We build competition model gliders and need a slim, metal-cased position servo for the flaps and ailerons of our new wing.
It lies flat between the wing skins and moves the surface through an arm and a pushrod.

1. Volume is 15,000 a year. Works cost should be no more than €35 each.
2. Torque at 7.4 V: 0.255 N m continuous and 1.06 N m for short peaks, which is 106 N in the rod on our shortest lever of 10 mm.
3. Speed is 500°/s unloaded at 7.4 V. Travel is 60° each way. Being driven past the travel must not break it.
4. Supply is 4.8 to 8.4 V, with a peak of 13 W at 7.4 V. Command pulses run from 900 to 2100 µs, centred on 1500 µs.
5. The bay is 11 mm deep between the skins, 47 mm along the line of the two front screws and 53 mm along the output axis, including the arm's hub and screw. The arm may swing out through the skin.
6. The wing frame exists. It takes ears 1.8 mm thick on the servo's middle plane, with 3 mm holes. The two front holes are 36 mm apart and 4 mm behind the case's front face. The third is 35.2 mm behind their midpoint. The output axis is 8.4 mm from that midpoint, toward one front hole.
7. Our arms need a 25-tooth spline (tips 4.98 mm, roots 4.50 mm, 60° grooves) and an M2.3 × 0.4 screw. Supply one arm for 1.5 mm clevis pins, with levers from 10 mm to at least 18 mm.
8. Lost motion at the arm: 0.8° at most.
9. Mass: 32 g at most.
10. Air is dry, −10 to +60 °C. No sealing is required.
11. The lead is at least 130 mm long with a three-way servo plug at 2.54 mm pitch, and withstands a 25 N pull.
12. A workshop must be able to change a stripped gear with hand tools.

---

**Fitting enough motor into 11 mm**

The peak torque and the speed together set the motor. 500°/s is 83 rpm at the arm. With a reduction of 271:1 that takes 22,600 rpm at the motor, and leaves nothing for gear friction. I therefore have the coreless brushed motor of 10 × 20 mm wound for 24,800 rpm on 7.4 V, 10% more. Its winding has 3.0 Ω and gives 6.8 mN m at 2.47 A. Unlimited, it would draw 7.4²/3.0 = 18.3 W at stall, over the 13 W allowed. So I chop the current at 1.97 A, which puts 1.97² × 3.0 = 11.6 W in the winding and leaves 5.4 mN m. With 75% gear efficiency the arm gets 5.4 × 271 × 0.75 = 1,100 N mm. That is only 4% over the need, so efficiency has to be measured early.

A brushless motor would last longer, but it needs a three-phase bridge and rotor sensing. The €35 aim decides for the brushed motor and a plain potentiometer on the output.

I make the case 10 mm thick, which leaves 0.5 mm to each skin. A full wall round a 10.1 mm motor bore would need about 11 mm and fill the bay. A motor of 8.4 mm would fit inside 0.8 mm walls, but if torque falls with the square of diameter it gives 0.78 N m. So the 10 mm motor stays and its bore breaks out through both broad faces. I trim each break-out to a window 3.5 mm wide, where the remaining edge is about 0.26 mm thick instead of a knife edge.

The motor stands parallel to the output, so every gear is a spur gear. The control board stands on edge beside it. Laid flat under the motor, it would have to share 3.3 mm of height with the motor's tags, and the potentiometer would need wires. The case ends at 35.5 mm, 2.2 mm short of the third frame hole's edge.

**Five meshes on two pins**

The gear room is 9 mm wide and the largest wheel 8.65 mm. I use module 0.3 and 25° teeth throughout, so one hob cuts every gear, which also serves the cost. Four meshes are too few: even with the full 11 mm used, a wheel has about 30 teeth, and 30/7 × (30/8)² × 30/10 = 181. Five meshes of 7:23, three times 8:25, and 10:27 give 271. The four compound gears alternate on two fixed pins between motor and output. Face widths grow from 0.5 to 3.4 mm with the torque.

A pinion directly against a larger wheel leaves a hob no run-out. Each compound gear is therefore two pieces: the pinion's teeth are shorter at one end, and this stub is pressed into a toothed hole in the wheel, with retaining compound. Wheels, pinions and output gear are 16MnCr5, hobbed, case-hardened and ground. The motor pinion carries about 5 N at the teeth, so it is cut from heat-treated 42CrMo4 bar and needs no hardening afterwards.

**Where the 255 N goes**

At 1.06 N m the last mesh carries 1,060/4.16 = 255 N tangentially and 136 N radially. The mesh before it adds 106 N. Both load pin A, which is free over 7 mm. If I treat its foot as hinged and its tip as held only at mid-seat, the bending moment is about 580 N mm. The 1.49 mm shank has a section modulus of 0.325 mm³, so it sees 1,780 MPa, against a yield near 1,900 MPa for hardened 100Cr6. A pin 0.1 mm thinner would reach 2,200 MPa. The cost is a thin rim: the second pinion keeps 0.315 mm between bore and tooth root, even with its teeth shifted outward. The pin's 6% margin rests on a typical yield, and gears of 80% would give 1,170 N mm and 1,970 MPa, so the current limit has to be set from the measured torque before release.

Ball bearings go only on the output; the compound gears run greased on the pins. An 8 mm bearing in the top case leaves 0.54 mm of wall to the screw recesses, and a 9 mm one would leave 0.04 mm. With the rod on the 10 mm lever and both forces in line, the upper bearing carries about 90 N continuously and 370 N at the peak. Its static rating is 120 N. The peak is three times that and would dent the races, so this stays open: a bronze bush for the same seat has to be worked out, and the lower bearing checked for its 145 N with the forces opposed.

A lug under the output wheel meets two faces in the middle case at 65°, 5° past the travel. At 1.06 N m the contact takes about 326 N on 0.47 × 3.7 mm, or 190 MPa, against 275 MPa yield for 6061.

**Three milled cases**

I split the case 8 mm and 17 mm behind the front face. The middle piece carries the gear deck, with its bearing and pin seats cut in one set-up so that the centres hold. The motor and potentiometer seats are cut from the other side. Die casting would be cheaper per piece at this volume, but it does not suit 0.5 mm walls and highly loaded pin seats. The top case is 7075, because it holds the upper bearing, the pin tips and the two front ears. Moments about the three frame holes put about 120 N on the worst ear. At the end of its root fillet that is 120 × 1.9/(8 × 1.8²/6) = 53 MPa. The other two cases are 6061. Four M1.4 × 18 screws clamp the stack and enter 2.5 mm of thread in the bottom case.

The arm is injection-moulded PA6-GF30 with holes at 10, 13.5, 17 and 20.5 mm. Metal arms from stock fit the same spline.

**Angle, board and lead**

The potentiometer's hollow rotor pushes on to a flatted 2 mm stub of the output gear, so it reads the arm's own shaft. Its pins solder to the 11.5 × 17 mm board. One end of the board's top edge stands in a slot, and its lower edge rests on a foam pad; a folded PET film insulates the floor and the flat walls beside most of the board. The three lead cores leave through a rubber grommet squeezed in a notch, and are bonded in it over 5 mm so that a pull ends at the case wall.

**Assembly and service**

The lower bearing and both pins are pressed into the middle case, and the motor is bonded in from below with three dots of elastic adhesive, each 2.5 mm wide. Gears 1 to 4 stack on the pins, the output gear follows, and the top case slides over the pin tips. Then come the potentiometer, the board soldered in the open, the grommet, the bottom case, four screws and the arm. For a gear change the arm and four screws come off and the top case lifts away. The output gear overlaps the fourth wheel, so it is drawn out of its lower bearing and the potentiometer before the other gears. These screws also free the bottom case, so the mechanic has to hold it.

**Verdicts**

- Volume: processes chosen for 15,000 a year. Cost: not costed, so the €35 needs quotes for the cases, gears and motor. The brushed motor, potentiometer, single hob and plain pins serve it.
- Torque: to be tested, since 1.06 N m needs 72% gear efficiency, or 74% with the winding at +60 °C, and more as a stall heats it further. Once the motor turns, the supply cap leaves as little as 0.93 × 5.4 = 5.0 mN m, and 1.06 N m then needs 1,060/(5.0 × 271) = 78%. With 75% the moving arm would get 1,020 N mm, 4% short. If the buyer needs the full peak in motion, which I have yet to ask, the motor must give more torque per watt. I estimate tooth contact pressure near 2,450 MPa at the peak, about the static limit of the hardened case, so wider faces have to be worked out. The continuous 0.255 N m takes 1.25 mN m and 0.46 A at the motor; whether the winding bears the 0.7 W that this makes at +60 °C is to be tested.
- Speed: to be tested. 24,800 rpm gives 550°/s, so gear friction may take 9%. That is 0.09 × 6.8 = 0.6 mN m at the motor, while the gears lose 0.25 × 5.4 = 1.35 mN m at stall and should lose far less unloaded. Travel: 60° each way, met. Overrun: static load met at 190 MPa, impact to be tested.
- Peak power: to be tested. At standstill the winding takes 11.6 W, but as the motor starts to turn at the current limit the supply would give up to 7.4 × 1.97 = 14.6 W. The firmware therefore also has to cap the supply current at 1.74 A, or 12.9 W, which costs up to 7% of the torque once the motor turns but none at stall while the winding is cool. At +60 °C its copper has about 3.47 Ω, and the cap holds the stall current to √(12.9/3.47) = 1.93 A, 2% less. The capped peak is to be measured, as 0.1 W is little room for errors in the current reading. Supply range and pulses: to be tested with the firmware.
- Bay: met for case, hub and screw, at 10 × 42 × 47.8 mm in 11 × 47 × 53 mm. The arm must be set on the spline to point out through a skin at mid-travel, because along the case it would reach 11.4 mm past the ear and out of the bay, as the model still has it at mid-travel.
- Frame holes, ears and output axis: met, with 3 mm holes 36 mm apart and 4 mm behind the face, the third 35.2 mm further back, 1.8 mm ears and the axis at 8.4 mm. Spline, screw and levers: met, 10 to 20.5 mm.
- Lost motion: backlash and pin play add up to about 0.6°. Bearing play and scatter come on top, so it is to be tested.
- Mass: met, 28 g.
- Temperature: to be tested. There are no gaskets, as the brief allows.
- Lead: 150 mm and the plug, met. The 25 N pull is to be tested, because the grommet's inner flange is only 0.75 mm thick.
- Gear change: met for the four compound gears and the output gear; to be tested for the motor pinion, which is bonded to its shaft with only 0.1 mm behind it for a puller. Motor and pinion are therefore changed as one: two wires are unsoldered and the motor is twisted out with pliers. At about 2 MPa its three dots of adhesive, 15 mm² together, hold 30 N, or 150 mN m at the can's radius of 5 mm. That is 28 times the motor's own 5.4 mN m, yet easy to break with pliers. The twisting out and the bond's hold at +60 °C have to be tested.

The output bearings, pin A, the tooth faces and the tests of the torque, the speed and the motor's bond hold up the release; the supply cap must be in the firmware before the first servo is delivered.

design.py (build123d, millimetres) builds the pieces and their assembly, and ends with product, the parts list, where each made piece names the folder of its shop programs. Its other words: bodies: what moves as one, the first standing still; joins: how the copies of a body hold; joints: a tree, each at 0 in the pose drawn; couples: gears, screws, belts and cables; cables: drawn only; order: each copy with the way it comes from, and how far; show: about six seconds of the product at work; stands: false if it is held, hung or bolted down; mounted: what a wall, door or bench holds; carries: the load of its use; yearly: how many are made in a year; spec: the ratings, loads, sizes and flows of such a product; drives: what moves each axis; tools: tool points with their payload; tolerances: datums, sizes and fits that matter, by piece. Part 1 of 2:

FILE: design.py
"""Wing servo: three milled cases, a coreless motor, five spur meshes and a potentiometer.

Each piece is built with the spline toward +z, the length along y with the output end at +y, and the thickness along x.
A "depth" is measured in from the spline face of the top case. The servo stands upright, with its spline toward -y.
"""
import math
from collections import namedtuple

from build123d import *


# Case
LENGTH, WIDTH, HEIGHT = 30, 10, 35.5
CORNER_R, EDGE_BREAK = 1.3, 0.25
UPPER_SEAM, LOWER_SEAM = 8, 17  # depths
LUG_T, LUG_SPAN, LUG_R, LUG_ROOT_R = 1.8, 42, 2, 1.1
LUG_HOLE, LUG_HOLE_SPAN, LUG_HOLE_BREAK = 3, 36, 0.2
FOOT_LUG_W, FOOT_LUG_TIP, FOOT_LUG_HOLE = 10.1, 41.9, 39.2  # width and two depths
SCREW_PITCH_X, SCREW_PITCH_Y = 7.2, 27
RECESS_X, RECESS_Y, RECESS_R, RECESS_DEPTH = 3.1, 3.4, 2.1, 1.5
WINDOW_W, WINDOW_START, WINDOW_END = 3.5, 11, 31.5
WINDOW_R, WINDOW_NOTCH = 1.5, 2  # the notch that a window leaves in the motor's seat
GEAR_ROOM_W, GEAR_ROOM_L = 9, 25.8
BAY_W, BAY_L, BAY_R, BAY_FLOOR = 8.8, 25.6, 3.2, 0.8  # room for the electronics
UPPER_SPIGOT_PLAY, LOWER_SPIGOT_PLAY, SPIGOT_H = 0.02, 0.05, 1  # the upper ones locate the top case, and the slender pins follow
UPPER_SPIGOT_Y, LOWER_SPIGOT_Y, SIDE_SPIGOT_Y, SIDE_SPIGOT_L = -10.4, -10.8, 1.8, 3.6
LEAD_IN, THIN_LEAD_IN = 0.3, 0.2  # the second where a wall or a short seat has no room for more

# Screws: thread, pitch, length, head diameter, head height
Screw = namedtuple("Screw", "d pitch length head_d head_h")
CASE_SCREW = Screw(1.4, 0.3, 18, 2.6, 1.1)
HORN_SCREW = Screw(2.3, 0.4, 5, 4.3, 1.6)
CASE_SCREW_HOLE, CASE_TAP_DEPTH, CASE_DRILL_DEPTH = 1.5, 3.2, 4.2
HORN_TAP_DEPTH, HORN_DRILL_DEPTH = 4.7, 5.9

# Gear train, from the motor to the output: teeth and tip diameters of pinion and wheel, the pinion's shift, centre distance, face width, backlash.
# The second pinion is shifted further out than the other two of its size, so that its root takes the bore for pin A
Mesh = namedtuple("Mesh", "pinion wheel pinion_d wheel_d shift centres face backlash")
MESHES = [
    Mesh(7, 23, 2.9, 7, 0.5, 4.4, 0.5, 0.03),
    Mesh(8, 25, 3.2, 7.7, 0.55, 4.9, 0.5, 0.02),
    Mesh(8, 25, 3.32, 7.57, 0.8, 4.9, 0.8, 0.02),
    Mesh(8, 25, 3.2, 7.7, 0.55, 4.9, 1.9, 0.012),
    Mesh(10, 27, 3.9, 8.65, 0.65, 5.7, 3.4, 0.012),
]
RATIO = math.prod(m.wheel / m.pinion for m in MESHES)  # 271 : 1
MODULE, PRESSURE_ANGLE = 0.3, 25
ROOT_FILLET = 0.25 * MODULE
LAYER_GAP, END_PLAY = 0.1, 0.025  # the end play is that of each of the three thrust faces on a pin
STUB_TOOTH_H, STUB_PRESS, STUB_CHAMFER = 0.4, 0.01, 0.15  # a pinion's stub is tight across its ground tips, and fits line to line on its flanks

# Axes along y
OUTPUT_Y = LENGTH / 2 - 6.6
PIN_A_Y = OUTPUT_Y - MESHES[4].centres
PIN_B_Y = PIN_A_Y - MESHES[1].centres
MOTOR_Y = PIN_B_Y - MESHES[0].centres
GEAR_Y = {1: PIN_B_Y, 2: PIN_A_Y, 3: PIN_B_Y, 4: PIN_A_Y}

# Ball bearings MR85 and MR63: bore, outside, width. An outside of 8 is the most that fits between the screw recesses.
Bearing = namedtuple("Bearing", "bore d width")
UPPER_BEARING, LOWER_BEARING = Bearing(5, 8, 2), Bearing(3, 6, 2)
BEARING_PRESS = 0.01
UPPER_SEAT_D, LOWER_SEAT_D = UPPER_BEARING.d - BEARING_PRESS, LOWER_BEARING.d - BEARING_PRESS
LIP, LIP_RELIEF, LIP_RELIEF_D, SHAFT_HOLE = 0.4, 0.1, 6.6, 5.3
LEDGE_T, LEDGE_HOLE = 0.6, 5.2

# Depths of the gear layers
CEILING = LIP + UPPER_BEARING.width
WHEEL_TOP = {k + 1: CEILING + LAYER_GAP + sum(m.face + LAYER_GAP for m in MESHES[k + 1:]) for k in range(5)}
WHEEL_BOTTOM = {k: top + MESHES[k - 1].face for k, top in WHEEL_TOP.items()}
PINION_TOP = {k: WHEEL_TOP[k + 1] - LAYER_GAP + END_PLAY for k in GEAR_Y}
DECK = WHEEL_BOTTOM[1] + LAYER_GAP
DECK_POCKET_W = 8.2
BOSS_D, BOSS_FACE = 3.2, PINION_TOP[3] - END_PLAY

# Gear pins: the foot is pressed to the floor of a blind seat in the deck, and the tip slides into the top case. The cases' bosses set the gears' heights.
# Each pin's place, the diameter of its seats and of its gears' bores, that of the deck's boss, and the depths of its tip, of that boss and of its foot
Pin = namedtuple("Pin", "y hole boss_d top boss end")
PIN_A = Pin(PIN_A_Y, 1.5, 2.5, 0.6, WHEEL_BOTTOM[2] + END_PLAY, 12)
PIN_B = Pin(PIN_B_Y, 1, 2.3, 3.6, WHEEL_BOTTOM[1] + END_PLAY, 11.05)
PIN_PLAY, PIN_PRESS = 0.01, 0.01  # with the backlash, the play leaves 0.55 degrees of lost motion at the horn
PIN_FOOT_CHAMFER, PIN_END_ROOM = 0.1, 0.15
GEAR_BORE = {1: PIN_B.hole, 2: PIN_A.hole, 3: PIN_B.hole, 4: PIN_A.hole}

# Output gear, with the 25-tooth servo spline of 5 mm
SPLINE_TEETH, SPLINE_TIP, SPLINE_ROOT, SPLINE_ANGLE = 25, 4.98, 4.5, 60
SPLINE_PROUD, SPLINE_L, SPLINE_LEAD_IN = 3.3, 3, 0.4
SPLINE_RELIEF_D, SPLINE_RELIEF_W = 4.3, 0.6  # room for the rotary broach's face and its chips
COLLAR_D, NECK_D, JOURNAL_PLAY, OUTPUT_END_PLAY = 5.6, 3.4, 0.005, 0.05
TRAVEL, HORN_ANGLE = 60, 57.5

# End stop: a lug under the output wheel meets two flat faces in the middle case, 5 degrees past the travel
STOP_ANGLE, STOP_GAP = TRAVEL + 5, 0.25
STOP_LUG_W, STOP_LUG_R, STOP_LUG_ROOT_R = 1.8, 3.6, 1.25
STOP_TRACK_R, STOP_SLOT_W, STOP_SLOT_START = 3.75, 1, 2.4
STOP_RING_BACK, STOP_RING_BORE, STOP_RING_TOP = 2, 6.3, WHEEL_BOTTOM[5] + STOP_GAP
LOWER_SEAT_LEAD_IN = 0.15  # as much as the ring's bore leaves

# Motor: its boss locates it, and the play in its bore is the bond line
MOTOR_D, MOTOR_L, MOTOR_CAP, MOTOR_FRONT = 10, 20, 1.4, 11.4
MOTOR_RPM = 24800  # 550 degrees a second at the horn, of which gear friction may take 50
MOTOR_BORE, MOTOR_BOSS_D, MOTOR_BOSS_H, MOTOR_BOSS_HOLE = 10.1, 3.98, 1, 4
MOTOR_LEAD_IN_ARC = 100  # the bore's chamfer keeps away from the thin edges of the windows
MOTOR_SHAFT_D, MOTOR_SHAFT_FLAT, MOTOR_SHAFT_L = 0.8, 0.7, 2.4
MOTOR_PINION_L, MOTOR_PINION_BOND = 1.3, 0.02  # it slides over the flat as far as its shoulder, and is bonded
MOTOR_TAG_X, MOTOR_TAG_L, MOTOR_WIRE_D = 2, 2.2, 0.6

# Potentiometer with a hollow acetal rotor, which is a push fit on a flatted stub of the output gear
POT_D, POT_H, POT_ROTOR_D, POT_PLAY = 8, 3.4, 3.2, 0.2
POT_TAB_W, POT_TAB_L, POT_TAB_R = 4.4, 5.6, 1.5
POT_PIN_PITCH, POT_PIN_L, POT_PIN_T, POT_PIN_Y = 1.4, 3, 0.3, -3
POT_STUB_D, POT_STUB_FLAT, POT_STUB_IN, POT_GRIP = 2, 1.5, 2.2, 0.02
POT_TOP = DECK + LOWER_BEARING.width + LEDGE_T
POT_CHANNEL_END, POT_CHANNEL_R = OUTPUT_Y - POT_TAB_L - POT_PLAY / 2, POT_TAB_R + POT_PLAY / 2

# Horn
HORN_HUB_D, HORN_TIP_R, HORN_REACH = 8, 2.5, 24
HORN_HOLE, HORN_FIRST_HOLE, HORN_HOLE_PITCH, HORN_HOLES = 1.6, 10, 3.5, 4
HORN_RECESS_D, HORN_EDGE_R = 5.9, 0.4
HORN_ROOT_R, HORN_FLOOR_R = 0.8, 0.3  # fillets under the arm and round the screw's seat
HORN_DIMPLE_D, HORN_DIMPLE_R, HORN_DIMPLE_DEPTH, HORN_GATE_D = 1.4, 6.5, 0.2, 0.7
HORN_T, HORN_SOCKET, HORN_FLOOR, HORN_SCREW_HOLE, HORN_DRAFT = 2, 2.8, 1, 2.4, 1
HORN_GRIP = 0.03  # a push fit on the spline's diameter

# Grommet and lead
WIRE_D = 1.1
GROMMET_W, GROMMET_H, GROMMET_OUT, GROMMET_R = 3.6, 5.4, 2, 0.6
NOTCH_W, NOTCH_H, GROMMET_FLANGE = 2.4, 4.6, 0.8
GROMMET_SQUEEZE = 0.3
LEAD_DEPTH = LOWER_SEAM + NOTCH_H / 2
PLUG_W, PLUG_L, PLUG_T, PLUG_PITCH = 7.9, 14.5, 2.6, 2.54  # JR servo plug
PLUG_DEPTH, PLUG_CRIMP, PLUG_SOCKET = 63, 2, 1.5

# Control board, on edge beside the motor: its top edge stands in a slot of the middle case, and a foam pad bears on its lower edge
BOARD_L, BOARD_H, BOARD_T, BOARD_R = 11.5, 17, 1, 0.5
BOARD_BACK_X, BOARD_START, BOARD_TOP, BOARD_PLAY = -1.7, 0, 16.3, 0.1
BOARD_Y, BOARD_DEPTH = BOARD_START + BOARD_L / 2, BOARD_TOP + BOARD_H / 2
BOARD_SLOT_X, BOARD_SLOT_W = BOARD_BACK_X + BOARD_T / 2, BOARD_T + BOARD_PLAY
FILM_T, FILM_L, FILM_H, FILM_R, FILM_Y = 0.1, 10, 16, 0.5, 4.2
PAD_W, PAD_L, PAD_T, PAD_R = 4, 6, 2, 1
LEAD_HOLES = [(-3.9, 5.3 - 1.7 * k) for k in range(3)]  # ground, plus, signal
MOTOR_HOLES = [(side * 1.2, -7.1) for side in (-1, 1)]
POT_PADS = [(OUTPUT_Y + POT_PIN_Y + (k - 1) * POT_PIN_PITCH - BOARD_Y, 6.7) for k in range(3)]  # on the back: 3.3 V, wiper, ground

# Inspection sticker
STICKER_L, STICKER_W, STICKER_T, STICKER_DEPTH = 10, 7, 0.1, 17.7

SCREW_SPOTS = [(sx * SCREW_PITCH_X / 2, sy * SCREW_PITCH_Y / 2) for sy in (1, -1) for sx in (1, -1)]
BASE = (Align.CENTER, Align.CENTER, Align.MIN)
HANG = (Align.CENTER, Align.CENTER, Align.MAX)


def polar(radius, degrees):
    return radius * math.cos(math.radians(degrees)), radius * math.sin(math.radians(degrees))


def involute(angle):
    return math.tan(angle) - angle


Teeth = namedtuple("Teeth", "count shift tip_d thinned")


def pinion_teeth(k):
    """The pinion of compound gear k; 0 is the motor's."""
    mesh = MESHES[k]
    return Teeth(mesh.pinion, mesh.shift, mesh.pinion_d, mesh.backlash / 2)


def wheel_teeth(k):
    """The wheel of compound gear k; 5 is the output gear. It is shifted in until it runs at the centre distance."""
    mesh, alpha = MESHES[k - 1], math.radians(PRESSURE_ANGLE)
    both = mesh.pinion + mesh.wheel
    working = math.acos(MODULE * both / 2 * math.cos(alpha) / mesh.centres)
    shifts = (involute(working) - involute(alpha)) * both / (2 * math.tan(alpha))
    return Teeth(mesh.wheel, round(shifts - mesh.shift, 2), mesh.wheel_d, mesh.backlash / 2)


def root_radius(teeth):
    return MODULE * (teeth.count / 2 + teeth.shift - 1.25)


def stub_teeth(k):
    """The shortened teeth of pinion k, which key it in wheel k."""
    teeth = pinion_teeth(k)
    return teeth._replace(tip_d=round(2 * (root_radius(teeth) + STUB_TOOTH_H), 2))


def tooth_flank(teeth):
    """Radius and half tooth angle at five points of an involute, from the root fillet or the base circle to the tip."""
    alpha = math.radians(PRESSURE_ANGLE)
    pitch = MODULE * teeth.count / 2
    base = pitch * math.cos(alpha)
    half = (MODULE * (math.pi / 2 + 2 * teeth.shift * math.tan(alpha)) - teeth.thinned) / (2 * pitch) + involute(alpha)
    first, last = (math.acos(min(base / r, 1)) for r in (root_radius(teeth) + ROOT_FILLET, teeth.tip_d / 2))
    return [(base / math.cos(angle), math.degrees(half - involute(angle))) for angle in (first + (last - first) * k / 4 for k in range(5))]


def gear_outline(teeth):
    """Spur teeth, with one tooth on +x."""
    flank, root, step = tooth_flank(teeth), root_radius(teeth), 360 / teeth.count
    (start, thick), (tip, land) = flank[0], flank[-1]
    foot = start if start < root + 2 * ROOT_FILLET else root + ROOT_FILLET
    with BuildSketch() as outline:
        with BuildLine():
            for at in (k * step for k in range(teeth.count)):
                for side in (-1, 1):
                    points = [polar(r, at + side * a) for r, a in flank]
                    ThreePointArc(*points[:3])
                    ThreePointArc(*points[2:])
                    if foot < start:
                        Line(polar(foot, at + side * thick), points[0])
                ThreePointArc(polar(tip, at - land), polar(tip, at), polar(tip, at + land))
                ThreePointArc(polar(foot, at + thick), polar(root, at + step / 2), polar(foot, at + step - thick))
        make_face()
    return outline.sketch


def flatted(diameter, across):
    """A round with one flat, toward +y."""
    with BuildSketch() as outline:
        Circle(diameter / 2)
        with Locations((0, across - diameter / 2)):
            Rectangle(diameter, diameter, align=(Align.CENTER, Align.MIN), mode=Mode.SUBTRACT)
    return outline.sketch


def spline_outline(grow=0.0):
    """The servo spline: 25 vee grooves, with one tooth on +x."""
    tip, root, step = SPLINE_TIP / 2 + grow, SPLINE_ROOT / 2 + grow, 360 / SPLINE_TEETH
    land = step / 2 - math.degrees((tip - root) * math.tan(math.radians(SPLINE_ANGLE / 2)) / tip)
    with BuildSketch() as outline:
        with BuildLine():
            for at in (k * step for k in range(SPLINE_TEETH)):
                ThreePointArc(polar(tip, at - land), polar(tip, at), polar(tip, at + land))
                Polyline(polar(tip, at + land), polar(root, at + step / 2), polar(tip, at + step - land))
        make_face()
    return outline.sketch


def rims(part, z, radius):
    """The circular edges of one radius at one height."""
    return [e for e in part.edges().filter_by(GeomType.CIRCLE) if abs(e.radius - radius) < 1e-4 and abs(e.arc_center.Z - z) < 1e-4 and abs(e.normal().Z) > 0.9]


def underside(y, z):
    """A place on the middle plane that looks down."""
    return Plane((0, y, z), x_dir=(1, 0, 0), z_dir=(0, 0, -1))


def stop_slot(side, along):
    """A point on the middle of the slot whose outer flank stops the lug."""
    (x, y), (dx, dy) = polar(along, 90 - STOP_ANGLE), polar((STOP_LUG_W - STOP_SLOT_W) / 2, -STOP_ANGLE)
    return side * (x + dx), OUTPUT_Y + y + dy


def top_case_outline():
    with BuildSketch() as outline:
        RectangleRounded(WIDTH, LENGTH, CORNER_R)
        Rectangle(LUG_T, LUG_SPAN)
        fillet([v for v in outline.vertices() if abs(abs(v.X) - LUG_T / 2) < 1e-4 and abs(abs(v.Y) - LENGTH / 2) < 1e-4], LUG_ROOT_R)
    return outline.sketch


def make_top_case():
    """Origin: the middle of the seam face."""
    def z(depth):
        return UPPER_SEAM - depth

    with BuildPart() as case:
        extrude(top_case_outline(), amount=UPPER_SEAM)
        with BuildSketch(Plane.XY.offset(z(0))):  # corner recesses
            with GridLocations(WIDTH, LENGTH, 2, 2):
                RectangleRounded(2 * RECESS_X, 2 * RECESS_Y, RECESS_R)
        extrude(amount=-RECESS_DEPTH, mode=Mode.SUBTRACT)
        chamfer(case.faces().sort_by(Axis.Z)[-1].edges(), EDGE_BREAK)
        with BuildSketch(Plane.YZ):  # rounded lug ends
            RectangleRounded(LUG_SPAN, UPPER_SEAM, LUG_R, align=(Align.CENTER, Align.MIN))
        extrude(amount=WIDTH, both=True, mode=Mode.INTERSECT)
        for side in (1, -1):  # mounting holes
            with Locations(Plane((side * LUG_T / 2, 0, UPPER_SEAM / 2), x_dir=(0, 1, 0), z_dir=(side, 0, 0))):
                with GridLocations(LUG_HOLE_SPAN, 0, 2, 1):
                    CounterSinkHole(LUG_HOLE / 2, LUG_HOLE / 2 + LUG_HOLE_BREAK, LUG_T, 90)
        with BuildSketch():  # gear room
            SlotOverall(GEAR_ROOM_L, GEAR_ROOM_W, rotation=90)
        extrude(amount=z(CEILING), mode=Mode.SUBTRACT)
        with Locations((0, PIN_B_Y, z(BOSS_FACE))):  # boss for pin B
            Cylinder(BOSS_D / 2, BOSS_FACE - CEILING, align=BASE)
        with Locations((0, OUTPUT_Y, 0)):  # bearing seat, relieved over the inner ring
            for d, depth in ((UPPER_SEAT_D, LIP), (LIP_RELIEF_D, LIP - LIP_RELIEF), (SHAFT_HOLE, 0)):
                Cylinder(d / 2, z(depth), align=BASE, mode=Mode.SUBTRACT)
        for pin in (PIN_A, PIN_B):  # pin seats
            with Locations((0, pin.y, 0)):
                Cylinder(pin.hole / 2, z(pin.top - PIN_END_ROOM), align=BASE, mode=Mode.SUBTRACT)
        chamfer(rims(case, z(CEILING), UPPER_SEAT_D / 2) + rims(case, z(CEILING), PIN_A.hole / 2) + rims(case, z(BOSS_FACE), PIN_B.hole / 2), THIN_LEAD_IN)
        with Locations(*SCREW_SPOTS):
            Hole(CASE_SCREW_HOLE / 2)
    return case.part


def make_middle_case():
    """Origin: the middle of the lower seam face. Only its sides and windows show from outside."""
    def z(depth):
        return LOWER_SEAM - depth

    beyond, before = (Align.CENTER, Align.MIN), (Align.CENTER, Align.MAX)
    track = CenterArc((0, OUTPUT_Y), STOP_TRACK_R - STOP_SLOT_W / 2, 90 - STOP_ANGLE, 2 * STOP_ANGLE)
    bore, pocket = MOTOR_BORE / 2, (POT_D + POT_PLAY) / 2
    with BuildPart() as case:
        with BuildSketch():
            RectangleRounded(WIDTH, LENGTH, CORNER_R)
        extrude(amount=z(UPPER_SEAM))
        for y, align, high in ((OUTPUT_Y - STOP_RING_BACK, beyond, UPPER_SEAM - STOP_RING_TOP), (UPPER_SPIGOT_Y, before, SPIGOT_H)):
            with BuildSketch(Plane.XY.offset(z(UPPER_SEAM))):  # stop ring and spigot, which locate the top case
                SlotOverall(GEAR_ROOM_L - UPPER_SPIGOT_PLAY, GEAR_ROOM_W - UPPER_SPIGOT_PLAY, rotation=90)
                with Locations((0, y)):
                    Rectangle(WIDTH, LENGTH, align=align, mode=Mode.INTERSECT)
            spigot = extrude(amount=high)
            chamfer(case.faces().filter_by(Axis.Z).sort_by_distance(spigot.faces().sort_by(Axis.Z)[-1].center())[0].edges(), LEAD_IN)
        with BuildSketch():  # spigots that locate the bottom case
            RectangleRounded(BAY_W - LOWER_SPIGOT_PLAY, BAY_L - LOWER_SPIGOT_PLAY, BAY_R - LOWER_SPIGOT_PLAY / 2)
            with Locations((0, LOWER_SPIGOT_Y)):
                Rectangle(WIDTH, LENGTH, align=beyond, mode=Mode.SUBTRACT)
            with Locations((0, SIDE_SPIGOT_Y)):
                Rectangle(BAY_W - LOWER_SPIGOT_PLAY, SIDE_SPIGOT_L)
        extrude(amount=-SPIGOT_H)
        chamfer(case.edges().group_by(Axis.Z)[0], LEAD_IN)
        with BuildSketch(Plane.XY.offset(z(DECK))):  # pocket for the lower wheels
            with Locations((0, (PIN_A_Y + PIN_B_Y) / 2)):
                SlotCenterToCenter(MESHES[1].centres, DECK_POCKET_W, rotation=90)
            with Locations((0, OUTPUT_Y)):
                Circle(STOP_RING_BORE / 2)
            with Locations((0, MOTOR_Y)):
                Circle(MOTOR_BOSS_HOLE / 2)
        extrude(amount=DECK, mode=Mode.SUBTRACT)
        with BuildSketch(Plane.XY.offset(z(DECK))):  # track for the stop lug
            SlotArc(track, STOP_SLOT_W)
            for side in (1, -1):
                SlotCenterPoint(stop_slot(side, (STOP_SLOT_START + STOP_LUG_R) / 2), stop_slot(side, STOP_LUG_R), STOP_SLOT_W)
        extrude(amount=DECK, mode=Mode.SUBTRACT)
        with Locations((0, OUTPUT_Y, z(DECK))):  # bearing seat
            CounterSinkHole(LOWER_SEAT_D / 2, LOWER_SEAT_D / 2 + LOWER_SEAT_LEAD_IN, LOWER_BEARING.width, 90)
            Hole(LEDGE_HOLE / 2)
        for pin in (PIN_A, PIN_B):  # bosses that carry the gears, with blind seats for the pins
            with Locations((0, pin.y, z(pin.boss))):
                Cylinder(pin.boss_d / 2, DECK - pin.boss, align=HANG)
                CounterSinkHole(pin.hole / 2, pin.hole / 2 + PIN_FOOT_CHAMFER, pin.end - pin.boss, 90)
        with Locations(underside(MOTOR_Y, z(MOTOR_FRONT))):  # motor bore and pilot
            Cylinder(bore, HEIGHT, align=BASE, mode=Mode.SUBTRACT)
            CounterSinkHole(MOTOR_BOSS_HOLE / 2, MOTOR_BOSS_HOLE / 2 + LEAD_IN, MOTOR_FRONT, 90)
        with BuildSketch(Plane.XY.offset(z(WINDOW_START))):  # windows where the bore breaks out
            with GridLocations(WIDTH, 0, 2, 1), Locations((0, MOTOR_Y)):
                RectangleRounded(2 * WINDOW_NOTCH, WINDOW_W, WINDOW_R)
        extrude(amount=-HEIGHT, mode=Mode.SUBTRACT)
        with Locations(underside(MOTOR_Y, -SPIGOT_H)):  # lead-ins of the motor bore, on the spigot and across from it
            Cone(bore, bore + LEAD_IN, LEAD_IN, align=HANG, mode=Mode.SUBTRACT)
        with BuildSketch(Plane((0, MOTOR_Y, 0), x_dir=polar(1, 90 - MOTOR_LEAD_IN_ARC / 2), z_dir=polar(1, -MOTOR_LEAD_IN_ARC / 2))):
            Polygon((bore - LEAD_IN, 0), (bore + LEAD_IN, 0), (bore - LEAD_IN, 2 * LEAD_IN), align=None)
        revolve(axis=Axis((0, MOTOR_Y, 0), (0, 0, 1)), revolution_arc=MOTOR_LEAD_IN_ARC, mode=Mode.SUBTRACT)
        with Locations(underside(OUTPUT_Y, 0)):  # potentiometer pocket
            CounterSinkHole(pocket, pocket + LEAD_IN, z(POT_TOP), 90)
        for z0, grow, high, taper in ((-SPIGOT_H, 0, SPIGOT_H + z(POT_TOP), 0), (-SPIGOT_H, LEAD_IN, LEAD_IN, 45)):
            with BuildSketch(Plane.XY.offset(z0)):  # channel that keys its terminal tab, and its lead-in
                with Locations((0, POT_CHANNEL_END - grow)):
                    RectangleRounded(POT_TAB_W + POT_PLAY + 2 * grow, POT_TAB_L, POT_CHANNEL_R + grow, align=beyond)
            extrude(amount=high, taper=taper, mode=Mode.SUBTRACT)
            with BuildSketch(Plane.XY.offset(z0)):  # slot for the board, and its lead-in
                with Locations((BOARD_SLOT_X, (BOARD_START + OUTPUT_Y) / 2)):
                    SlotCenterToCenter(OUTPUT_Y - BOARD_START, BOARD_SLOT_W + 2 * grow, rotation=90)
            extrude(amount=min(high, SPIGOT_H + z(BOARD_TOP)), taper=taper, mode=Mode.SUBTRACT)
        with Locations(*SCREW_SPOTS):
            Hole(CASE_SCREW_HOLE / 2)
    return case.part


def make_bottom_case():
    """Origin: the middle of the underside."""
    def z(depth):
        return HEIGHT - depth

    with BuildPart() as case:
        with BuildSketch():
            RectangleRounded(WIDTH, LENGTH, CORNER_R)
        extrude(amount=z(LOWER_SEAM))
        chamfer(case.edges().group_by(Axis.Z)[0], EDGE_BREAK)
        with BuildSketch(Plane.YZ) as lug:
            Rectangle(FOOT_LUG_W, -z(FOOT_LUG_TIP), align=(Align.CENTER, Align.MAX))
            fillet(lug.vertices().group_by(Axis.Y)[0], LUG_R)
        extrude(amount=LUG_T / 2, both=True)
        for side in (1, -1):  # mounting hole
            with Locations(Plane((side * LUG_T / 2, 0, z(FOOT_LUG_HOLE)), z_dir=(side, 0, 0))):
                CounterSinkHole(LUG_HOLE / 2, LUG_HOLE / 2 + LUG_HOLE_BREAK, LUG_T, 90)
        with BuildSketch(Plane.XY.offset(BAY_FLOOR)):
            RectangleRounded(BAY_W, BAY_L, BAY_R)
        extrude(amount=HEIGHT, mode=Mode.SUBTRACT)
        chamfer(case.faces().sort_by(Axis.Z)[-1].inner_wires()[0].edges(), THIN_LEAD_IN)
        with Locations((0, MOTOR_Y, z(WINDOW_END))):  # motor bore and windows
            Cylinder(MOTOR_BORE / 2, HEIGHT, align=BASE, mode=Mode.SUBTRACT)
            Box(WIDTH, WINDOW_W, HEIGHT, align=BASE, mode=Mode.SUBTRACT)
        with Locations((0, LENGTH / 2, z(LOWER_SEAM))):  # notch for the grommet
            Box(NOTCH_W, LENGTH / 2, NOTCH_H, align=HANG, mode=Mode.SUBTRACT)
        with BuildSketch(Plane.XZ.offset(-LENGTH / 2)):  # its lead-in
            with Locations((0, z(LOWER_SEAM))):
                Rectangle(math.sqrt(2) * (NOTCH_W / 2 + LEAD_IN), math.sqrt(2) * (NOTCH_W / 2 + LEAD_IN), rotation=45)
        extrude(amount=LENGTH / 4, mode=Mode.SUBTRACT)
        with Locations(*[(x, y, z(LOWER_SEAM)) for x, y in SCREW_SPOTS]):  # tapped M1.4
            Hole(CASE_SCREW.d / 2, CASE_TAP_DEPTH)
            Hole((CASE_SCREW.d - CASE_SCREW.pitch) / 2, CASE_DRILL_DEPTH)
    return case.part


def make_motor_pinion():
    teeth, bore = gear_outline(pinion_teeth(0)), flatted(MOTOR_SHAFT_D + MOTOR_PINION_BOND, MOTOR_SHAFT_FLAT + MOTOR_PINION_BOND)
    with BuildPart() as pinion:
        with BuildSketch():
            add(teeth)
            add(bore, mode=Mode.SUBTRACT)
        extrude(amount=MOTOR_PINION_L)
    return pinion.part


def pinion_length(k):
    return WHEEL_BOTTOM[k] - PINION_TOP[k]


def pinion_blank(k):
    """Radius and height of the outside of pinion k: the stub with its lead-in, a shoulder, and tooth ends that stand back from the thrust face."""
    teeth, stub, shoulder, length = pinion_teeth(k), stub_teeth(k).tip_d / 2, MESHES[k - 1].face, pinion_length(k)
    return [
        (stub - STUB_CHAMFER, 0), (stub, STUB_CHAMFER), (stub, shoulder), (teeth.tip_d / 2, shoulder),
        (teeth.tip_d / 2, length - LAYER_GAP + END_PLAY), (root_radius(teeth) - 0.05, length),
    ]


def make_pinion(k):
    """The pinion of compound gear k. Its teeth are turned down at the lower end, to a shoulder, and pressed into the wheel"""
    teeth, length = pinion_teeth(k), pinion_length(k)
    outline = gear_outline(teeth._replace(tip_d=teeth.tip_d + 0.04))
    with BuildPart() as pinion:
        with BuildSketch(Plane.XZ):
            Polygon((0, 0), *pinion_blank(k), (0, length), align=None)
        revolve(axis=Axis.Z)
        extrude(outline, amount=length, dir=(0, 0, 1), mode=Mode.INTERSECT)
        with Locations(underside(0, 0)):
            CounterSinkHole(GEAR_BORE[k] / 2, GEAR_BORE[k] / 2 + PIN_FOOT_CHAMFER, length, 90)
    return pinion.part


def wheel_socket(k):
    """Corners of the toothed hole in wheel k, which takes the pinion's stub."""
    stub = stub_teeth(k)
    flank = tooth_flank(stub._replace(tip_d=stub.tip_d - STUB_PRESS))
    tooth = [(r, -a) for r, a in flank] + [(flank[-1][0], 0)] + flank[::-1]
    return [polar(r, a + 360 * n / stub.count) for n in range(stub.count) for r, a in tooth]


def socket_mouth(k):
    """Radius of the countersink that leads the stub in."""
    return round(tooth_flank(stub_teeth(k))[0][0] + STUB_CHAMFER, 2)


def make_wheel(k):
    """The wheel of compound gear k"""
    teeth, face = gear_outline(wheel_teeth(k)), MESHES[k - 1].face
    with BuildPart() as wheel:
        with BuildSketch():
            add(teeth)
            Polygon(*wheel_socket(k), align=None, mode=Mode.SUBTRACT)
        extrude(amount=face)
        with Locations((0, 0, face)):
            Cone(socket_mouth(k) - LEAD_IN, socket_mouth(k), LEAD_IN, align=HANG, mode=Mode.SUBTRACT)
    return wheel.part


def make_gear_pin(pin):
    """Origin: level with the deck's boss, where the foot begins"""
    with BuildPart() as part:
        Cylinder((pin.hole - PIN_PLAY) / 2, pin.boss - pin.top, align=BASE)
        chamfer(part.edges().sort_by(Axis.Z)[-1], THIN_LEAD_IN)
        Cylinder((pin.hole + PIN_PRESS) / 2, pin.end - pin.boss, align=HANG)
        chamfer(part.edges().sort_by(Axis.Z)[0], PIN_FOOT_CHAMFER)
    return part.part


def make_output_gear():
    """Origin: on the axis, level with the spline face of the case. The horn points along +y."""
    mesh, relief, end, tip = MESHES[4], SPLINE_L - SPLINE_PROUD, DECK + LOWER_BEARING.width, POT_TOP + POT_STUB_IN
    teeth, spline = gear_outline(wheel_teeth(5)), spline_outline()
    with BuildPart() as gear:
        with BuildSketch(Plane.XY.offset(SPLINE_PROUD)):
            add(spline)
        extrude(amount=-SPLINE_L)
        with Locations((0, 0, SPLINE_PROUD)):  # lead-in for the horn
            Cone(SPLINE_TIP / 2 - SPLINE_LEAD_IN + HEIGHT, SPLINE_TIP / 2 - SPLINE_LEAD_IN, HEIGHT, align=HANG, mode=Mode.INTERSECT)
        for d, top, bottom in (  # journals, their shoulders and the potentiometer's stub
            (SPLINE_RELIEF_D, relief, relief + SPLINE_RELIEF_W),
            (UPPER_BEARING.bore - JOURNAL_PLAY, relief + SPLINE_RELIEF_W, CEILING + OUTPUT_END_PLAY),
            (COLLAR_D, CEILING + OUTPUT_END_PLAY, WHEEL_TOP[5]),
            (NECK_D, WHEEL_BOTTOM[5], DECK),
            (LOWER_BEARING.bore - JOURNAL_PLAY, DECK, end),
            (POT_STUB_D, end, tip),
        ):
            with Locations((0, 0, -top)):
                Cylinder(d / 2, bottom - top, align=HANG)
        with BuildSketch(Plane.XY.offset(-WHEEL_TOP[5])):
            add(teeth)
        extrude(amount=-mesh.face)
        chamfer(rims(gear, -end, (LOWER_BEARING.bore - JOURNAL_PLAY) / 2) + rims(gear, -tip, POT_STUB_D / 2), LEAD_IN)
        chamfer(rims(gear, -relief - SPLINE_RELIEF_W, (UPPER_BEARING.bore - JOURNAL_PLAY) / 2), THIN_LEAD_IN)
        with Locations((0, 0, SPLINE_PROUD)):  # tapped M2.3
            Hole(HORN_SCREW.d / 2, HORN_TAP_DEPTH)
            Hole((HORN_SCREW.d - HORN_SCREW.pitch) / 2, HORN_DRILL_DEPTH)
        with Locations((0, POT_STUB_FLAT - POT_STUB_D / 2, -tip)):  # flat that drives the potentiometer
            Box(POT_STUB_D, POT_STUB_D, POT_STUB_IN + LEAD_IN, align=(Align.CENTER, Align.MIN, Align.MIN), mode=Mode.SUBTRACT)
        with BuildSketch(Plane.XY.offset(-WHEEL_BOTTOM[5])) as lug:  # stop lug
            Rectangle(STOP_LUG_W, WIDTH, align=(Align.CENTER, Align.MIN))
            Circle(STOP_LUG_R, mode=Mode.INTERSECT)
            Circle(NECK_D / 2)
            fillet([v for v in lug.vertices() if 0.1 < v.Y < NECK_D / 2], STOP_LUG_ROOT_R)
        extrude(amount=WHEEL_BOTTOM[5] + STOP_GAP - DECK)
    return gear.part


def horn_outline(inset=0.0):
    hub, tip, span = HORN_HUB_D / 2 - inset, HORN_TIP_R - inset, HORN_REACH - HORN_TIP_R
    lean = math.degrees(math.asin((hub - tip) / span))
    (hx, hy), (tx, ty) = polar(hub, lean), polar(tip, lean)
    with BuildSketch() as outline:
        with BuildLine():
            ThreePointArc((-hx, hy), (0, -hub), (hx, hy))
            Line((hx, hy), (tx, span + ty))
            ThreePointArc((tx, span + ty), (0, span + tip), (-tx, span + ty))
            Line((-tx, span + ty), (-hx, hy))
        make_face()
    return outline.sketch


def make_horn():
    """Origin: on the axis, where the end of the spline bears. The mould parts at z = 0."""
    slope = math.tan(math.radians(HORN_DRAFT))
    outline, socket = horn_outline(), spline_outline(-HORN_GRIP / 2)
    with BuildPart() as horn:
        with BuildSketch(Plane.XZ) as hub:  # the hub, which flares into the arm
            Rectangle(HORN_HUB_D, HORN_T, align=Align.MIN)
            Polygon((0, 0), (0, -HORN_SOCKET), (HORN_HUB_D / 2 - HORN_SOCKET * slope, -HORN_SOCKET), (HORN_HUB_D / 2, 0), align=None)
            fillet(hub.vertices().sort_by_distance((HORN_HUB_D / 2, 0))[0], HORN_ROOT_R)
        revolve(axis=Axis.Z)
        extrude(outline, amount=HORN_SOCKET, dir=(0, 0, -1), taper=HORN_DRAFT, mode=Mode.INTERSECT)
        extrude(outline, amount=HORN_T, dir=(0, 0, 1), taper=HORN_DRAFT)
        fillet(horn.edges().group_by(Axis.Z)[-1], HORN_EDGE_R)
        extrude(socket, amount=HORN_SOCKET, dir=(0, 0, -1), mode=Mode.SUBTRACT)
        with Locations((0, 0, -HORN_SOCKET)):  # lead-in over the whole depth of the ridges
            Cone(SPLINE_ROOT / 2 + LEAD_IN, SPLINE_ROOT / 2 - LEAD_IN, 2 * LEAD_IN, align=BASE, mode=Mode.SUBTRACT)
        with Locations((0, 0, HORN_FLOOR)):  # recess for the screw head
            Cone(HORN_RECESS_D / 2 - (HORN_T - HORN_FLOOR) * slope, HORN_RECESS_D / 2, HORN_T - HORN_FLOOR, align=BASE, mode=Mode.SUBTRACT)
        fillet(horn.edges().filter_by_position(Axis.Z, HORN_FLOOR, HORN_FLOOR).filter_by(GeomType.CIRCLE), HORN_FLOOR_R)
        Hole(HORN_SCREW_HOLE / 2)
        with Locations(*[(0, HORN_FIRST_HOLE + k * HORN_HOLE_PITCH) for k in range(HORN_HOLES)]):  # for a clevis pin of 1.5
            Hole(HORN_HOLE / 2)
        with Locations((0, HORN_DIMPLE_R, HORN_T)):  # dimple round the gate mark
            Cone(HORN_DIMPLE_D / 2 - HORN_DIMPLE_DEPTH / 2, HORN_DIMPLE_D / 2, HORN_DIMPLE_DEPTH, align=HANG, mode=Mode.SUBTRACT)
            Cylinder(HORN_GATE_D / 2, HORN_DIMPLE_DEPTH, align=HANG)
    return horn.part


def make_grommet():
    """Origin: where the lead crosses the outside of the case; the lead leaves along +y."""
    wall = (LENGTH - BAY_L) / 2
    with BuildPart() as grommet:
        with BuildSketch(Plane.XZ):
            RectangleRounded(GROMMET_W, GROMMET_H, GROMMET_R)
        extrude(amount=-GROMMET_OUT)
        fillet(grommet.edges().group_by(Axis.Y)[-1], GROMMET_R - 0.1)
        with BuildSketch(Plane.XZ):  # neck
            Rectangle(NOTCH_W + GROMMET_SQUEEZE, NOTCH_H + GROMMET_SQUEEZE)
        extrude(amount=wall + GROMMET_FLANGE)
        with BuildSketch(Plane.XZ.offset(wall + 0.05)):  # inner flange
            Rectangle(GROMMET_W, NOTCH_H + GROMMET_SQUEEZE)
        extrude(amount=GROMMET_FLANGE - 0.05)
        with BuildSketch(Plane.XZ):
            SlotCenterToCenter(2 * WIRE_D, WIRE_D, rotation=90)
        extrude(amount=LENGTH, both=True, mode=Mode.SUBTRACT)
    return grommet.part


def make_board():
    with BuildPart() as board:
        with BuildSketch():
            RectangleRounded(BOARD_L, BOARD_H, BOARD_R)
        extrude(amount=BOARD_T)
    return board.part


def make_board_pad():
    """Self-adhesive foam, which the board's lower edge squeezes by a third"""
    with BuildPart() as pad:
        with BuildSketch():
            RectangleRounded(PAD_W, PAD_L, PAD_R)
        extrude(amount=PAD_T)
    return pad.part


def make_film():
    """A self-adhesive liner for the floor and both walls beside the board"""
    with BuildPart() as film:
        with BuildSketch(Plane.XZ):
            RectangleRounded(BAY_W, 2 * FILM_H, FILM_R + FILM_T, align=(Align.CENTER, Align.MIN))
            with Locations((0, FILM_H)):
                RectangleRounded(BAY_W - 2 * FILM_T, 2 * (FILM_H - FILM_T), FILM_R, mode=Mode.SUBTRACT)
                Rectangle(BAY_W, FILM_H, align=(Align.CENTER, Align.MIN), mode=Mode.SUBTRACT)
        extrude(amount=FILM_L / 2, both=True)
    return film.part


def make_sticker():
    with BuildPart() as sticker:
        with BuildSketch():
            Ellipse(STICKER_W / 2, STICKER_L / 2)
        extrude(amount=STICKER_T)
    return sticker.part


def make_screw(screw):
    """Pan head with a cross recess."""
    with BuildPart() as part:
        Cylinder(screw.head_d / 2, screw.head_h, align=BASE)
        fillet(part.edges().sort_by(Axis.Z)[-1], 0.6 * screw.head_h)
        Cylinder(screw.d / 2, screw.length, align=HANG)
        chamfer(part.edges().sort_by(Axis.Z)[0], screw.pitch / 2)
        for plane in (Plane.XZ, Plane.YZ):
            with BuildSketch(plane):
                with Locations((0, screw.head_h)):
                    Trapezoid(0.64 * screw.head_d, 0.7 * screw.head_h, 58, rotation=180, align=(Align.CENTER, Align.MIN))
            extrude(amount=0.07 * screw.head_d, both=True, mode=Mode.SUBTRACT)
    return part.part


def make_ring(bore, outside, width):
    with BuildPart() as ring:
        Cylinder(outside / 2, width, align=BASE)
        Hole(bore / 2)
    return ring.part


def make_inner_ring(bearing):
    return make_ring(bearing.bore, bearing.bore + 0.8, bearing.width)


def make_outer_ring(bearing):
    """With its balls and cage, which stand back from the faces."""
    with BuildPart() as ring:
        Cylinder(bearing.d / 2, bearing.width, align=BASE)
        chamfer(ring.edges().filter_by(GeomType.CIRCLE), 0.1)
        Hole(bearing.bore / 2 + 0.43)
        with Locations((0, 0, 0), (0, 0, bearing.width)):
            Hole(bearing.d / 2 - 0.4, 0.15)
    return ring.part


def make_motor_can():
    """Origin: the front face. The magnet stands inside the winding, on the front wall."""
    can = MOTOR_L - MOTOR_CAP
    with BuildPart() as part:
        Cylinder(MOTOR_D / 2, can, align=HANG)
        fillet(part.edges().sort_by(Axis.Z)[-1], 0.3)
        Cylinder(MOTOR_BOSS_D / 2, MOTOR_BOSS_H, align=BASE)
        chamfer(part.edges().sort_by(Axis.Z)[-1], 0.1)
        with Locations((0, 0, -1)):
            Cylinder(MOTOR_D / 2 - 0.6, can, align=HANG, mode=Mode.SUBTRACT)
            Cylinder(MOTOR_D / 2 - 1.5, can - 4, align=HANG)
        Hole(MOTOR_SHAFT_D / 2 + 0.025)
    return part.part


def make_motor_cap():
    """The brush holder, with its two solder tags."""
    with BuildPart() as cap:
        Cylinder(MOTOR_D / 2, MOTOR_CAP, align=BASE)
        chamfer(cap.edges().sort_by(Axis.Z)[0], LEAD_IN)
        with GridLocations(2 * MOTOR_TAG_X, 0, 2, 1):
            Box(1, 0.3, MOTOR_TAG_L, align=HANG)
    return cap.part


def make_motor_rotor():
    """Shaft, commutator hub and the hollow winding."""
    end = MOTOR_L - MOTOR_CAP - 0.2
    with BuildPart() as rotor:
        with Locations((0, 0, -end + 1.2)):
            Cylinder(MOTOR_D / 2 - 0.8, end - 3, align=BASE)
            Cylinder(1, 1.2, align=HANG)
        with Locations((0, 0, -end + 2.2)):
            Cylinder(MOTOR_D / 2 - 1.3, end, align=BASE, mode=Mode.SUBTRACT)
        with Locations((0, 0, MOTOR_SHAFT_L)):
            Cylinder(MOTOR_SHAFT_D / 2, MOTOR_SHAFT_L + end, align=HANG)
        chamfer(rotor.edges().sort_by(Axis.Z)[-1], 0.15)
        with Locations((0, MOTOR_SHAFT_FLAT - MOTOR_SHAFT_D / 2, MOTOR_SHAFT_L)):  # flat for the pinion
            Box(MOTOR_SHAFT_D, MOTOR_SHAFT_D, MOTOR_PINION_L, align=(Align.CENTER, Align.MIN, Align.MAX), mode=Mode.SUBTRACT)
    return rotor.part


def make_pot_body():
    """Origin: the face toward the gears. The terminal tab points along -y, and the three pins lie on the back of the board."""
    with BuildPart() as body:
        with BuildSketch():
            Circle(POT_D / 2)
            RectangleRounded(POT_TAB_W, POT_TAB_L, POT_TAB_R, align=(Align.CENTER, Align.MAX))
        extrude(amount=-POT_H)
        with Locations((BOARD_BACK_X - POT_PIN_T / 2, POT_PIN_Y, -POT_H)):
            with GridLocations(0, POT_PIN_PITCH, 1, 3):
                Box(POT_PIN_T, 0.6, POT_PIN_L, align=HANG)
        Hole(POT_ROTOR_D / 2 + 0.03)
    return body.part


def make_pot_rotor():
    hole = flatted(POT_STUB_D - POT_GRIP, POT_STUB_FLAT - POT_GRIP)
    with BuildPart() as rotor:
        with BuildSketch():
            Circle(POT_ROTOR_D / 2)
            add(hole, mode=Mode.SUBTRACT)
        extrude(amount=-POT_H)
        chamfer(rotor.faces().sort_by(Axis.Z)[-1].inner_wires()[0].edges(), THIN_LEAD_IN)
    return rotor.part


def make_plug():
    """Origin: the middle of the face where the lead enters; the sockets open toward +y."""
    along = (Align.CENTER, Align.MIN, Align.CENTER)
    with BuildPart() as plug:
        Box(PLUG_W, PLUG_L, PLUG_T, align=along)
        chamfer(plug.edges().filter_by(Axis.Y).group_by(Axis.Z)[0], 0.5)  # the key
        with GridLocations(PLUG_PITCH, 0, 3, 1):
            Box(PLUG_SOCKET, PLUG_L - 1, PLUG_SOCKET, align=along, mode=Mode.SUBTRACT)
            Box(0.9, PLUG_L, 0.9, align=along, mode=Mode.SUBTRACT)
            with Locations((0, 0.6 * PLUG_L, PLUG_T / 2)):  # latch windows
                Box(PLUG_SOCKET, 2.5, PLUG_T, mode=Mode.SUBTRACT)
    return plug.part


def make_plug_socket():
    """A crimped socket for a 0.64 square pin, with its latch in the window."""
    along = (Align.CENTER, Align.MIN, Align.CENTER)
    with BuildPart() as socket:
        with Locations((0, PLUG_CRIMP)):
            Box(PLUG_SOCKET, PLUG_L - 1 - PLUG_CRIMP, PLUG_SOCKET, align=along)
        with Locations((0, PLUG_L / 2)):
            Box(0.7, PLUG_L, 0.7, align=along, mode=Mode.SUBTRACT)
        with Locations((0, 0.6 * PLUG_L, PLUG_SOCKET / 2)):
            Box(0.8, 2.4, 0.4, align=BASE)
    return socket.part


def meshed(turn, teeth, mate_teeth, toward):
    """The turn of a mate that lies in the direction toward, so that tooth meets gap."""
    return toward + 180 - (180 - (toward - turn) * teeth) % 360 / mate_teeth


TURN = {5: HORN_ANGLE}
for k, toward in ((4, -90), (3, -90), (2, 90), (1, -90), (0, -90)):
    TURN[k] = meshed(TURN[k + 1], MESHES[k].wheel, MESHES[k].pinion, toward)


def spot(x, y, depth):
    """Where a point of the servo lies, with the tip of its lower side lug on the floor."""
    return [x, depth, LUG_SPAN / 2 + y]


def at(y, depth, turn=0.0, x=0.0):
    return Location(spot(x, y, depth), (90, 0, turn))


def gear_place(k):
    return at(GEAR_Y[k], WHEEL_BOTTOM[k], TURN[k])


def on_output(depth):
    return at(OUTPUT_Y, depth, HORN_ANGLE)


def on_edge(x, y, depth):
    return Plane(spot(x, y, depth), x_dir=(0, 0, 1), z_dir=(1, 0, 0)).location

PLUG_PLACE = Plane((0, PLUG_DEPTH, PLUG_W / 2), x_dir=(0, 0, -1), z_dir=(1, 0, 0)).location


if __name__ == "__main__":
    case_screw, plug_socket = make_screw(CASE_SCREW), make_plug_socket()
    assembly = Compound(children=[
        at(0, LOWER_SEAM) * make_middle_case(),  # Middle case-1
        at(0, UPPER_SEAM) * make_top_case(),  # Top case-1
        at(0, HEIGHT) * make_bottom_case(),  # Bottom case-1
        *[at(y, RECESS_DEPTH, 30, x) * case_screw for x, y in SCREW_SPOTS],  # Case screw
        at(MOTOR_Y, MOTOR_FRONT) * make_motor_can(),  # Motor can-1
        at(MOTOR_Y, MOTOR_FRONT + MOTOR_L) * make_motor_cap(),  # Motor end cap-1
        at(MOTOR_Y, MOTOR_FRONT, TURN[0]) * make_motor_rotor(),  # Motor rotor-1
        at(MOTOR_Y, MOTOR_FRONT - MOTOR_SHAFT_L + MOTOR_PINION_L, TURN[0]) * make_motor_pinion(),  # Motor pinion-1
        gear_place(1) * make_wheel(1),  # First wheel-1
        gear_place(1) * make_pinion(1),  # First pinion-1
        gear_place(2) * make_wheel(2),  # Second wheel-1
        gear_place(2) * make_pinion(2),  # Second pinion-1
        gear_place(3) * make_wheel(3),  # Third wheel-1
        gear_place(3) * make_pinion(3),  # Third pinion-1
        gear_place(4) * make_wheel(4),  # Fourth wheel-1
        gear_place(4) * make_pinion(4),  # Fourth pinion-1
        at(PIN_A.y, PIN_A.boss) * make_gear_pin(PIN_A),  # Gear pin A-1
        at(PIN_B.y, PIN_B.boss) * make_gear_pin(PIN_B),  # Gear pin B-1
        on_output(0) * make_output_gear(),  # Output gear-1
        at(OUTPUT_Y, CEILING) * make_outer_ring(UPPER_BEARING),  # Upper bearing outer ring-1
        at(OUTPUT_Y, CEILING) * make_inner_ring(UPPER_BEARING),  # Upper bearing inner ring-1
        at(OUTPUT_Y, DECK + LOWER_BEARING.width) * make_outer_ring(LOWER_BEARING),  # Lower bearing outer ring-1
        at(OUTPUT_Y, DECK + LOWER_BEARING.width) * make_inner_ring(LOWER_BEARING),  # Lower bearing inner ring-1
        at(OUTPUT_Y, POT_TOP) * make_pot_body(),  # Potentiometer-1
        on_output(POT_TOP) * make_pot_rotor(),  # Potentiometer rotor-1
        on_output(-SPLINE_PROUD) * make_horn(),  # Horn-1
        at(OUTPUT_Y, -SPLINE_PROUD - HORN_FLOOR, -25) * make_screw(HORN_SCREW),  # Horn screw-1
        at(FILM_Y, HEIGHT - BAY_FLOOR) * make_film(),  # Insulating film-1
        at(BOARD_Y, HEIGHT - BAY_FLOOR - FILM_T, x=BOARD_SLOT_X) * make_board_pad(),  # Board pad-1
        on_edge(BOARD_BACK_X, BOARD_Y, BOARD_DEPTH) * make_board(),  # Control board-1
        at(LENGTH / 2, LEAD_DEPTH) * make_grommet(),  # Grommet-1
        PLUG_PLACE * make_plug(),  # Plug-1
        *[PLUG_PLACE * Pos(k * PLUG_PITCH, 0) * plug_socket for k in (-1, 0, 1)],  # Plug socket
        at(-LENGTH / 2, STICKER_DEPTH) * Rot(90, 0, 0) * make_sticker(),  # Sticker-1
    ])

GEAR_STEEL = "case-hardening steel 16MnCr5"
MOTOR_PINION_STEEL = "alloy steel 42CrMo4"  # quenched and tempered bar
ORDINAL = {1: "First", 2: "Second", 3: "Third", 4: "Fourth"}
MOTOR = f"coreless brushed DC motor 10 x 20, flatted shaft, 7.4 V, 3.0 ohm, {MOTOR_RPM} rpm, 2.47 A and 6.8 mNm at stall"
POT = "rotary potentiometer 8 mm, hollow rotor for a 2 mm flatted shaft, 5 kOhm linear, 220 degrees"
PLUG = "JR servo plug, 3 crimped sockets at 2.54, 3 A"
FRONT, BACK, UP, DOWN = [0, -1, 0], [0, 1, 0], [0, 0, 1], [0, 0, -1]
INNER_HOLE, OUTER_HOLE = (list((on_output(-SPLINE_PROUD) * Pos(0, HORN_FIRST_HOLE + k * HORN_HOLE_PITCH, HORN_T / 2)).position) for k in (0, HORN_HOLES - 1))
ROD_WAY = [polar(1, HORN_ANGLE)[0], 0, polar(1, HORN_ANGLE)[1]]


def screw_thread(screw):
    return [{"male": True, "d": screw.d, "pitch": screw.pitch, "from": [0, 0, 0], "to": [0, 0, -screw.length]}]


def in_hole(hole, side=1):
    """Where a wire enters its plated hole, on the face of the board or, with side -1, on its back."""
    return spot(BOARD_SLOT_X + side * BOARD_T / 2, BOARD_Y + hole[0], BOARD_DEPTH - hole[1])


def wire(d, colour, *way):
    return {"d": d, "finish": f"{colour} plastic", "through": [["case", list(point), list(direction)] for point, direction in way]}


LEAD_BOW, MOTOR_BOW = 3 * WIRE_D, 3 * MOTOR_WIRE_D  # bend radii inside the case

# The 150 mm lead leaves the grommet, leans aside and falls behind the servo in two loops to its plug.
# Rows: x, y, z of the middle core, sideways slope, heading from upward toward the back, twist.
LEAD_WAY = [
    (*spot(0, BAY_L / 2 - GROMMET_FLANGE, LEAD_DEPTH), 0, 0, 0),
    (*spot(0, LENGTH / 2 + GROMMET_OUT, LEAD_DEPTH), 0, 0, 0),
    (1.4, 19.5, 41.5, 0.55, 8, 20),
    (3.6, 25, 46.5, 0.1, 85, 40),
    (1.8, 42, 42.5, -0.12, 105, 20),
    (0, 70, 37, -0.02, 98, 0),
    (0, 78, 28.5, 0, 180, 0),
    (0, 70, 21, 0, 270, 0),
    (0, 50, 20, 0, 265, 0),
    (0, 42, 12, 0, 180, 0),
    (0, 50, PLUG_W / 2, 0, 90, 0),
    (0, PLUG_DEPTH - 7, PLUG_W / 2, 0, 90, 0),
]


def lead_core(k, colour):
    """One core of the ribbon, from its hole in the board, over a bow of slack, to its socket."""
    way = []
    for x, y, z, slope, heading, twist in LEAD_WAY:
        (flat, aside), (rise, back) = polar((1 - k) * WIRE_D, twist), polar(1, heading)
        way.append(((x + aside, y - flat * rise, z + flat * back), (slope, back, rise)))
    start = in_hole(LEAD_HOLES[k])
    bow = (start[0] + LEAD_BOW, start[1] - 0.3, start[2] + LEAD_BOW)
    socket = [((0, PLUG_DEPTH + inside, PLUG_W / 2 + (1 - k) * PLUG_PITCH), BACK) for inside in (0, PLUG_CRIMP)]
    return wire(WIRE_D, colour, (start, (1, 0, 0)), (bow, (0, -0.2, 1)), *way, *socket)


def motor_wire(k, colour):
    """From a tag to its hole, one on each side of the board. It is soldered while the bottom case is still off"""
    side = 1 - 2 * k
    end = in_hole(MOTOR_HOLES[k], side)
    tag = spot(side * MOTOR_TAG_X, MOTOR_Y + 0.15, MOTOR_FRONT + MOTOR_L + MOTOR_TAG_L / 2)
    return wire(MOTOR_WIRE_D, colour, (tag, UP), ((end[0] + side * MOTOR_BOW, end[1] + 0.2, end[2] - MOTOR_BOW), UP), (end, (-side, 0, 0)))


def spindle(name, y):
    return {"name": name, "type": "hinge", "on": "case", "moves": name, "at": spot(0, y, UPPER_SEAM), "axis": FRONT}


product = {
    "name": "Wing servo",
    "yearly": 15000,
    "pieces": {
        "Top case": {"folder": "top_case", "material": "aluminium 7075-T6", "finish": "anodised aluminium"},
        "Middle case": {"folder": "middle_case", "material": "aluminium 6061-T6", "finish": "#c8202e anodised aluminium"},
        "Bottom case": {"folder": "bottom_case", "material": "aluminium 6061-T6", "finish": "anodised aluminium"},
        "Motor pinion": {"folder": "motor_pinion", "material": MOTOR_PINION_STEEL, "finish": "steel"},
        **{f"{name} {part}": {"folder": f"{name.lower()}_{part}", "material": GEAR_STEEL, "finish": "steel"} for name in ORDINAL.values() for part in ("wheel", "pinion")},
        "Output gear": {"folder": "output_gear", "material": GEAR_STEEL, "finish": "steel"},
        "Gear pin A": {"folder": "gear_pin_a", "material": "bearing steel 100Cr6", "finish": "steel"},
        "Gear pin B": {"folder": "gear_pin_b", "material": "bearing steel 100Cr6", "finish": "steel"},
        "Horn": {"folder": "horn", "material": "PA6-GF30", "finish": "#f52a24 plastic"},
        "Grommet": {"folder": "grommet", "material": "rubber NBR", "finish": "black rubber"},
        "Control board": {"folder": "control_board", "material": "FR4", "finish": "green"},
        "Board pad": {"folder": "board_pad", "material": "foam", "finish": "dark grey foam"},
        "Insulating film": {"folder": "insulating_film", "material": "PET", "finish": "#d9942b plastic"},
        "Sticker": {"folder": "sticker", "material": "PET", "finish": "white plastic"},
        "Case screw": {"bought": "pan head screw M1.4 x 18, cross recess, nickel plated", "material": "steel", "finish": "nickel", "threads": screw_thread(CASE_SCREW)},
        "Horn screw": {"bought": "pan head screw M2.3 x 5, cross recess, black", "material": "steel", "finish": "blackened steel", "threads": screw_thread(HORN_SCREW)},
        "Plug": {"bought": PLUG, "material": "PBT-GF30", "finish": "black plastic", "grams": 0.3},
        "Plug socket": {"bought": PLUG, "material": "phosphor bronze", "finish": "gold", "grams": 0.07},
        "Upper bearing outer ring": {"bought": "ball bearing MR85 5 x 8 x 2", "material": "steel", "finish": "steel", "grams": 0.18},
        "Upper bearing inner ring": {"bought": "ball bearing MR85 5 x 8 x 2", "material": "steel", "finish": "steel", "grams": 0.08},
        "Lower bearing outer ring": {"bought": "ball bearing MR63 3 x 6 x 2", "material": "steel", "finish": "steel", "grams": 0.14},
        "Lower bearing inner ring": {"bought": "ball bearing MR63 3 x 6 x 2", "material": "steel", "finish": "steel", "grams": 0.06},
        "Motor can": {"bought": MOTOR, "material": "steel", "finish": "nickel", "grams": 6.2},
        "Motor end cap": {"bought": MOTOR, "material": "PBT-GF30", "finish": "black plastic", "grams": 0.2},
        "Motor rotor": {"bought": MOTOR, "material": "steel", "finish": "copper", "grams": 1.1},
        "Potentiometer": {"bought": POT, "material": "PBT-GF30", "finish": "#1f5a3a plastic", "grams": 0.4},
        "Potentiometer rotor": {"bought": POT, "material": "acetal (POM)", "finish": "white plastic", "grams": 0.03},
    },
    "bodies": {
        "case": ["Middle case-1"],
        "output": ["Output gear-1", "Horn-1", "Horn screw-1", "Upper bearing inner ring-1", "Lower bearing inner ring-1", "Potentiometer rotor-1"],
        **{f"gear {k}": [f"{name} wheel-1", f"{name} pinion-1"] for k, name in ORDINAL.items()},
        "rotor": ["Motor rotor-1", "Motor pinion-1"],
    },
    "joins": [
        *[[f"{name} pinion-1", f"{name} wheel-1", "press"] for name in ORDINAL.values()],  # with high-strength retaining compound on the degreased stub, cured before the bore is lapped
        ["Motor pinion-1", "Motor rotor-1", "glue"],
        ["Horn-1", "Output gear-1", "press"],
        ["Potentiometer rotor-1", "Output gear-1", "press"],
        ["Gear pin A-1", "Middle case-1", "press"],
        ["Gear pin B-1", "Middle case-1", "press"],
        ["Upper bearing outer ring-1", "Top case-1", "press"],
        ["Lower bearing outer ring-1", "Middle case-1", "press"],
        ["Motor can-1", "Middle case-1", "glue"],
        ["Potentiometer-1", "Middle case-1", "glue"],
        ["Insulating film-1", "Bottom case-1", "glue"],
        ["Board pad-1", "Insulating film-1", "glue"],
        ["Control board-1", "Potentiometer-1", "solder"],
        ["Sticker-1", "Bottom case-1", "glue"],
        ["Sticker-1", "Middle case-1", "glue"],
    ],
    "joints": [
        {**spindle("output", OUTPUT_Y), "range": [-TRAVEL - HORN_ANGLE, TRAVEL - HORN_ANGLE]},  # the controller's; the end stop lies beyond it
        *[spindle(f"gear {k}", GEAR_Y[k]) for k in (4, 3, 2, 1)],
        spindle("rotor", MOTOR_Y),
    ],
    "couples": [
        {"follows": follows, "drive": drive, "ratio": -mesh.wheel / mesh.pinion, "between": [f"{pinion}-1", f"{wheel}-1"]}
        for follows, drive, mesh, pinion, wheel in (
            ("gear 4", "output", MESHES[4], "Fourth pinion", "Output gear"),
            ("gear 3", "gear 4", MESHES[3], "Third pinion", "Fourth wheel"),
            ("gear 2", "gear 3", MESHES[2], "Second pinion", "Third wheel"),
            ("gear 1", "gear 2", MESHES[1], "First pinion", "Second wheel"),
            ("rotor", "gear 1", MESHES[0], "Motor pinion", "First wheel"),
        )
    ],
    "drives": [{"joint": "output", "by": ["Motor can-1", "Motor rotor-1"], "rated": 0.255, "peak": 1.06, "speed": round(6 * MOTOR_RPM / RATIO, -1), "brake": False}],
    "tools": [{"on": "Horn-1", "at": OUTER_HOLE, "payload_kg": 1.27}],  # the continuous rating of 2.6 kg cm, at full reach
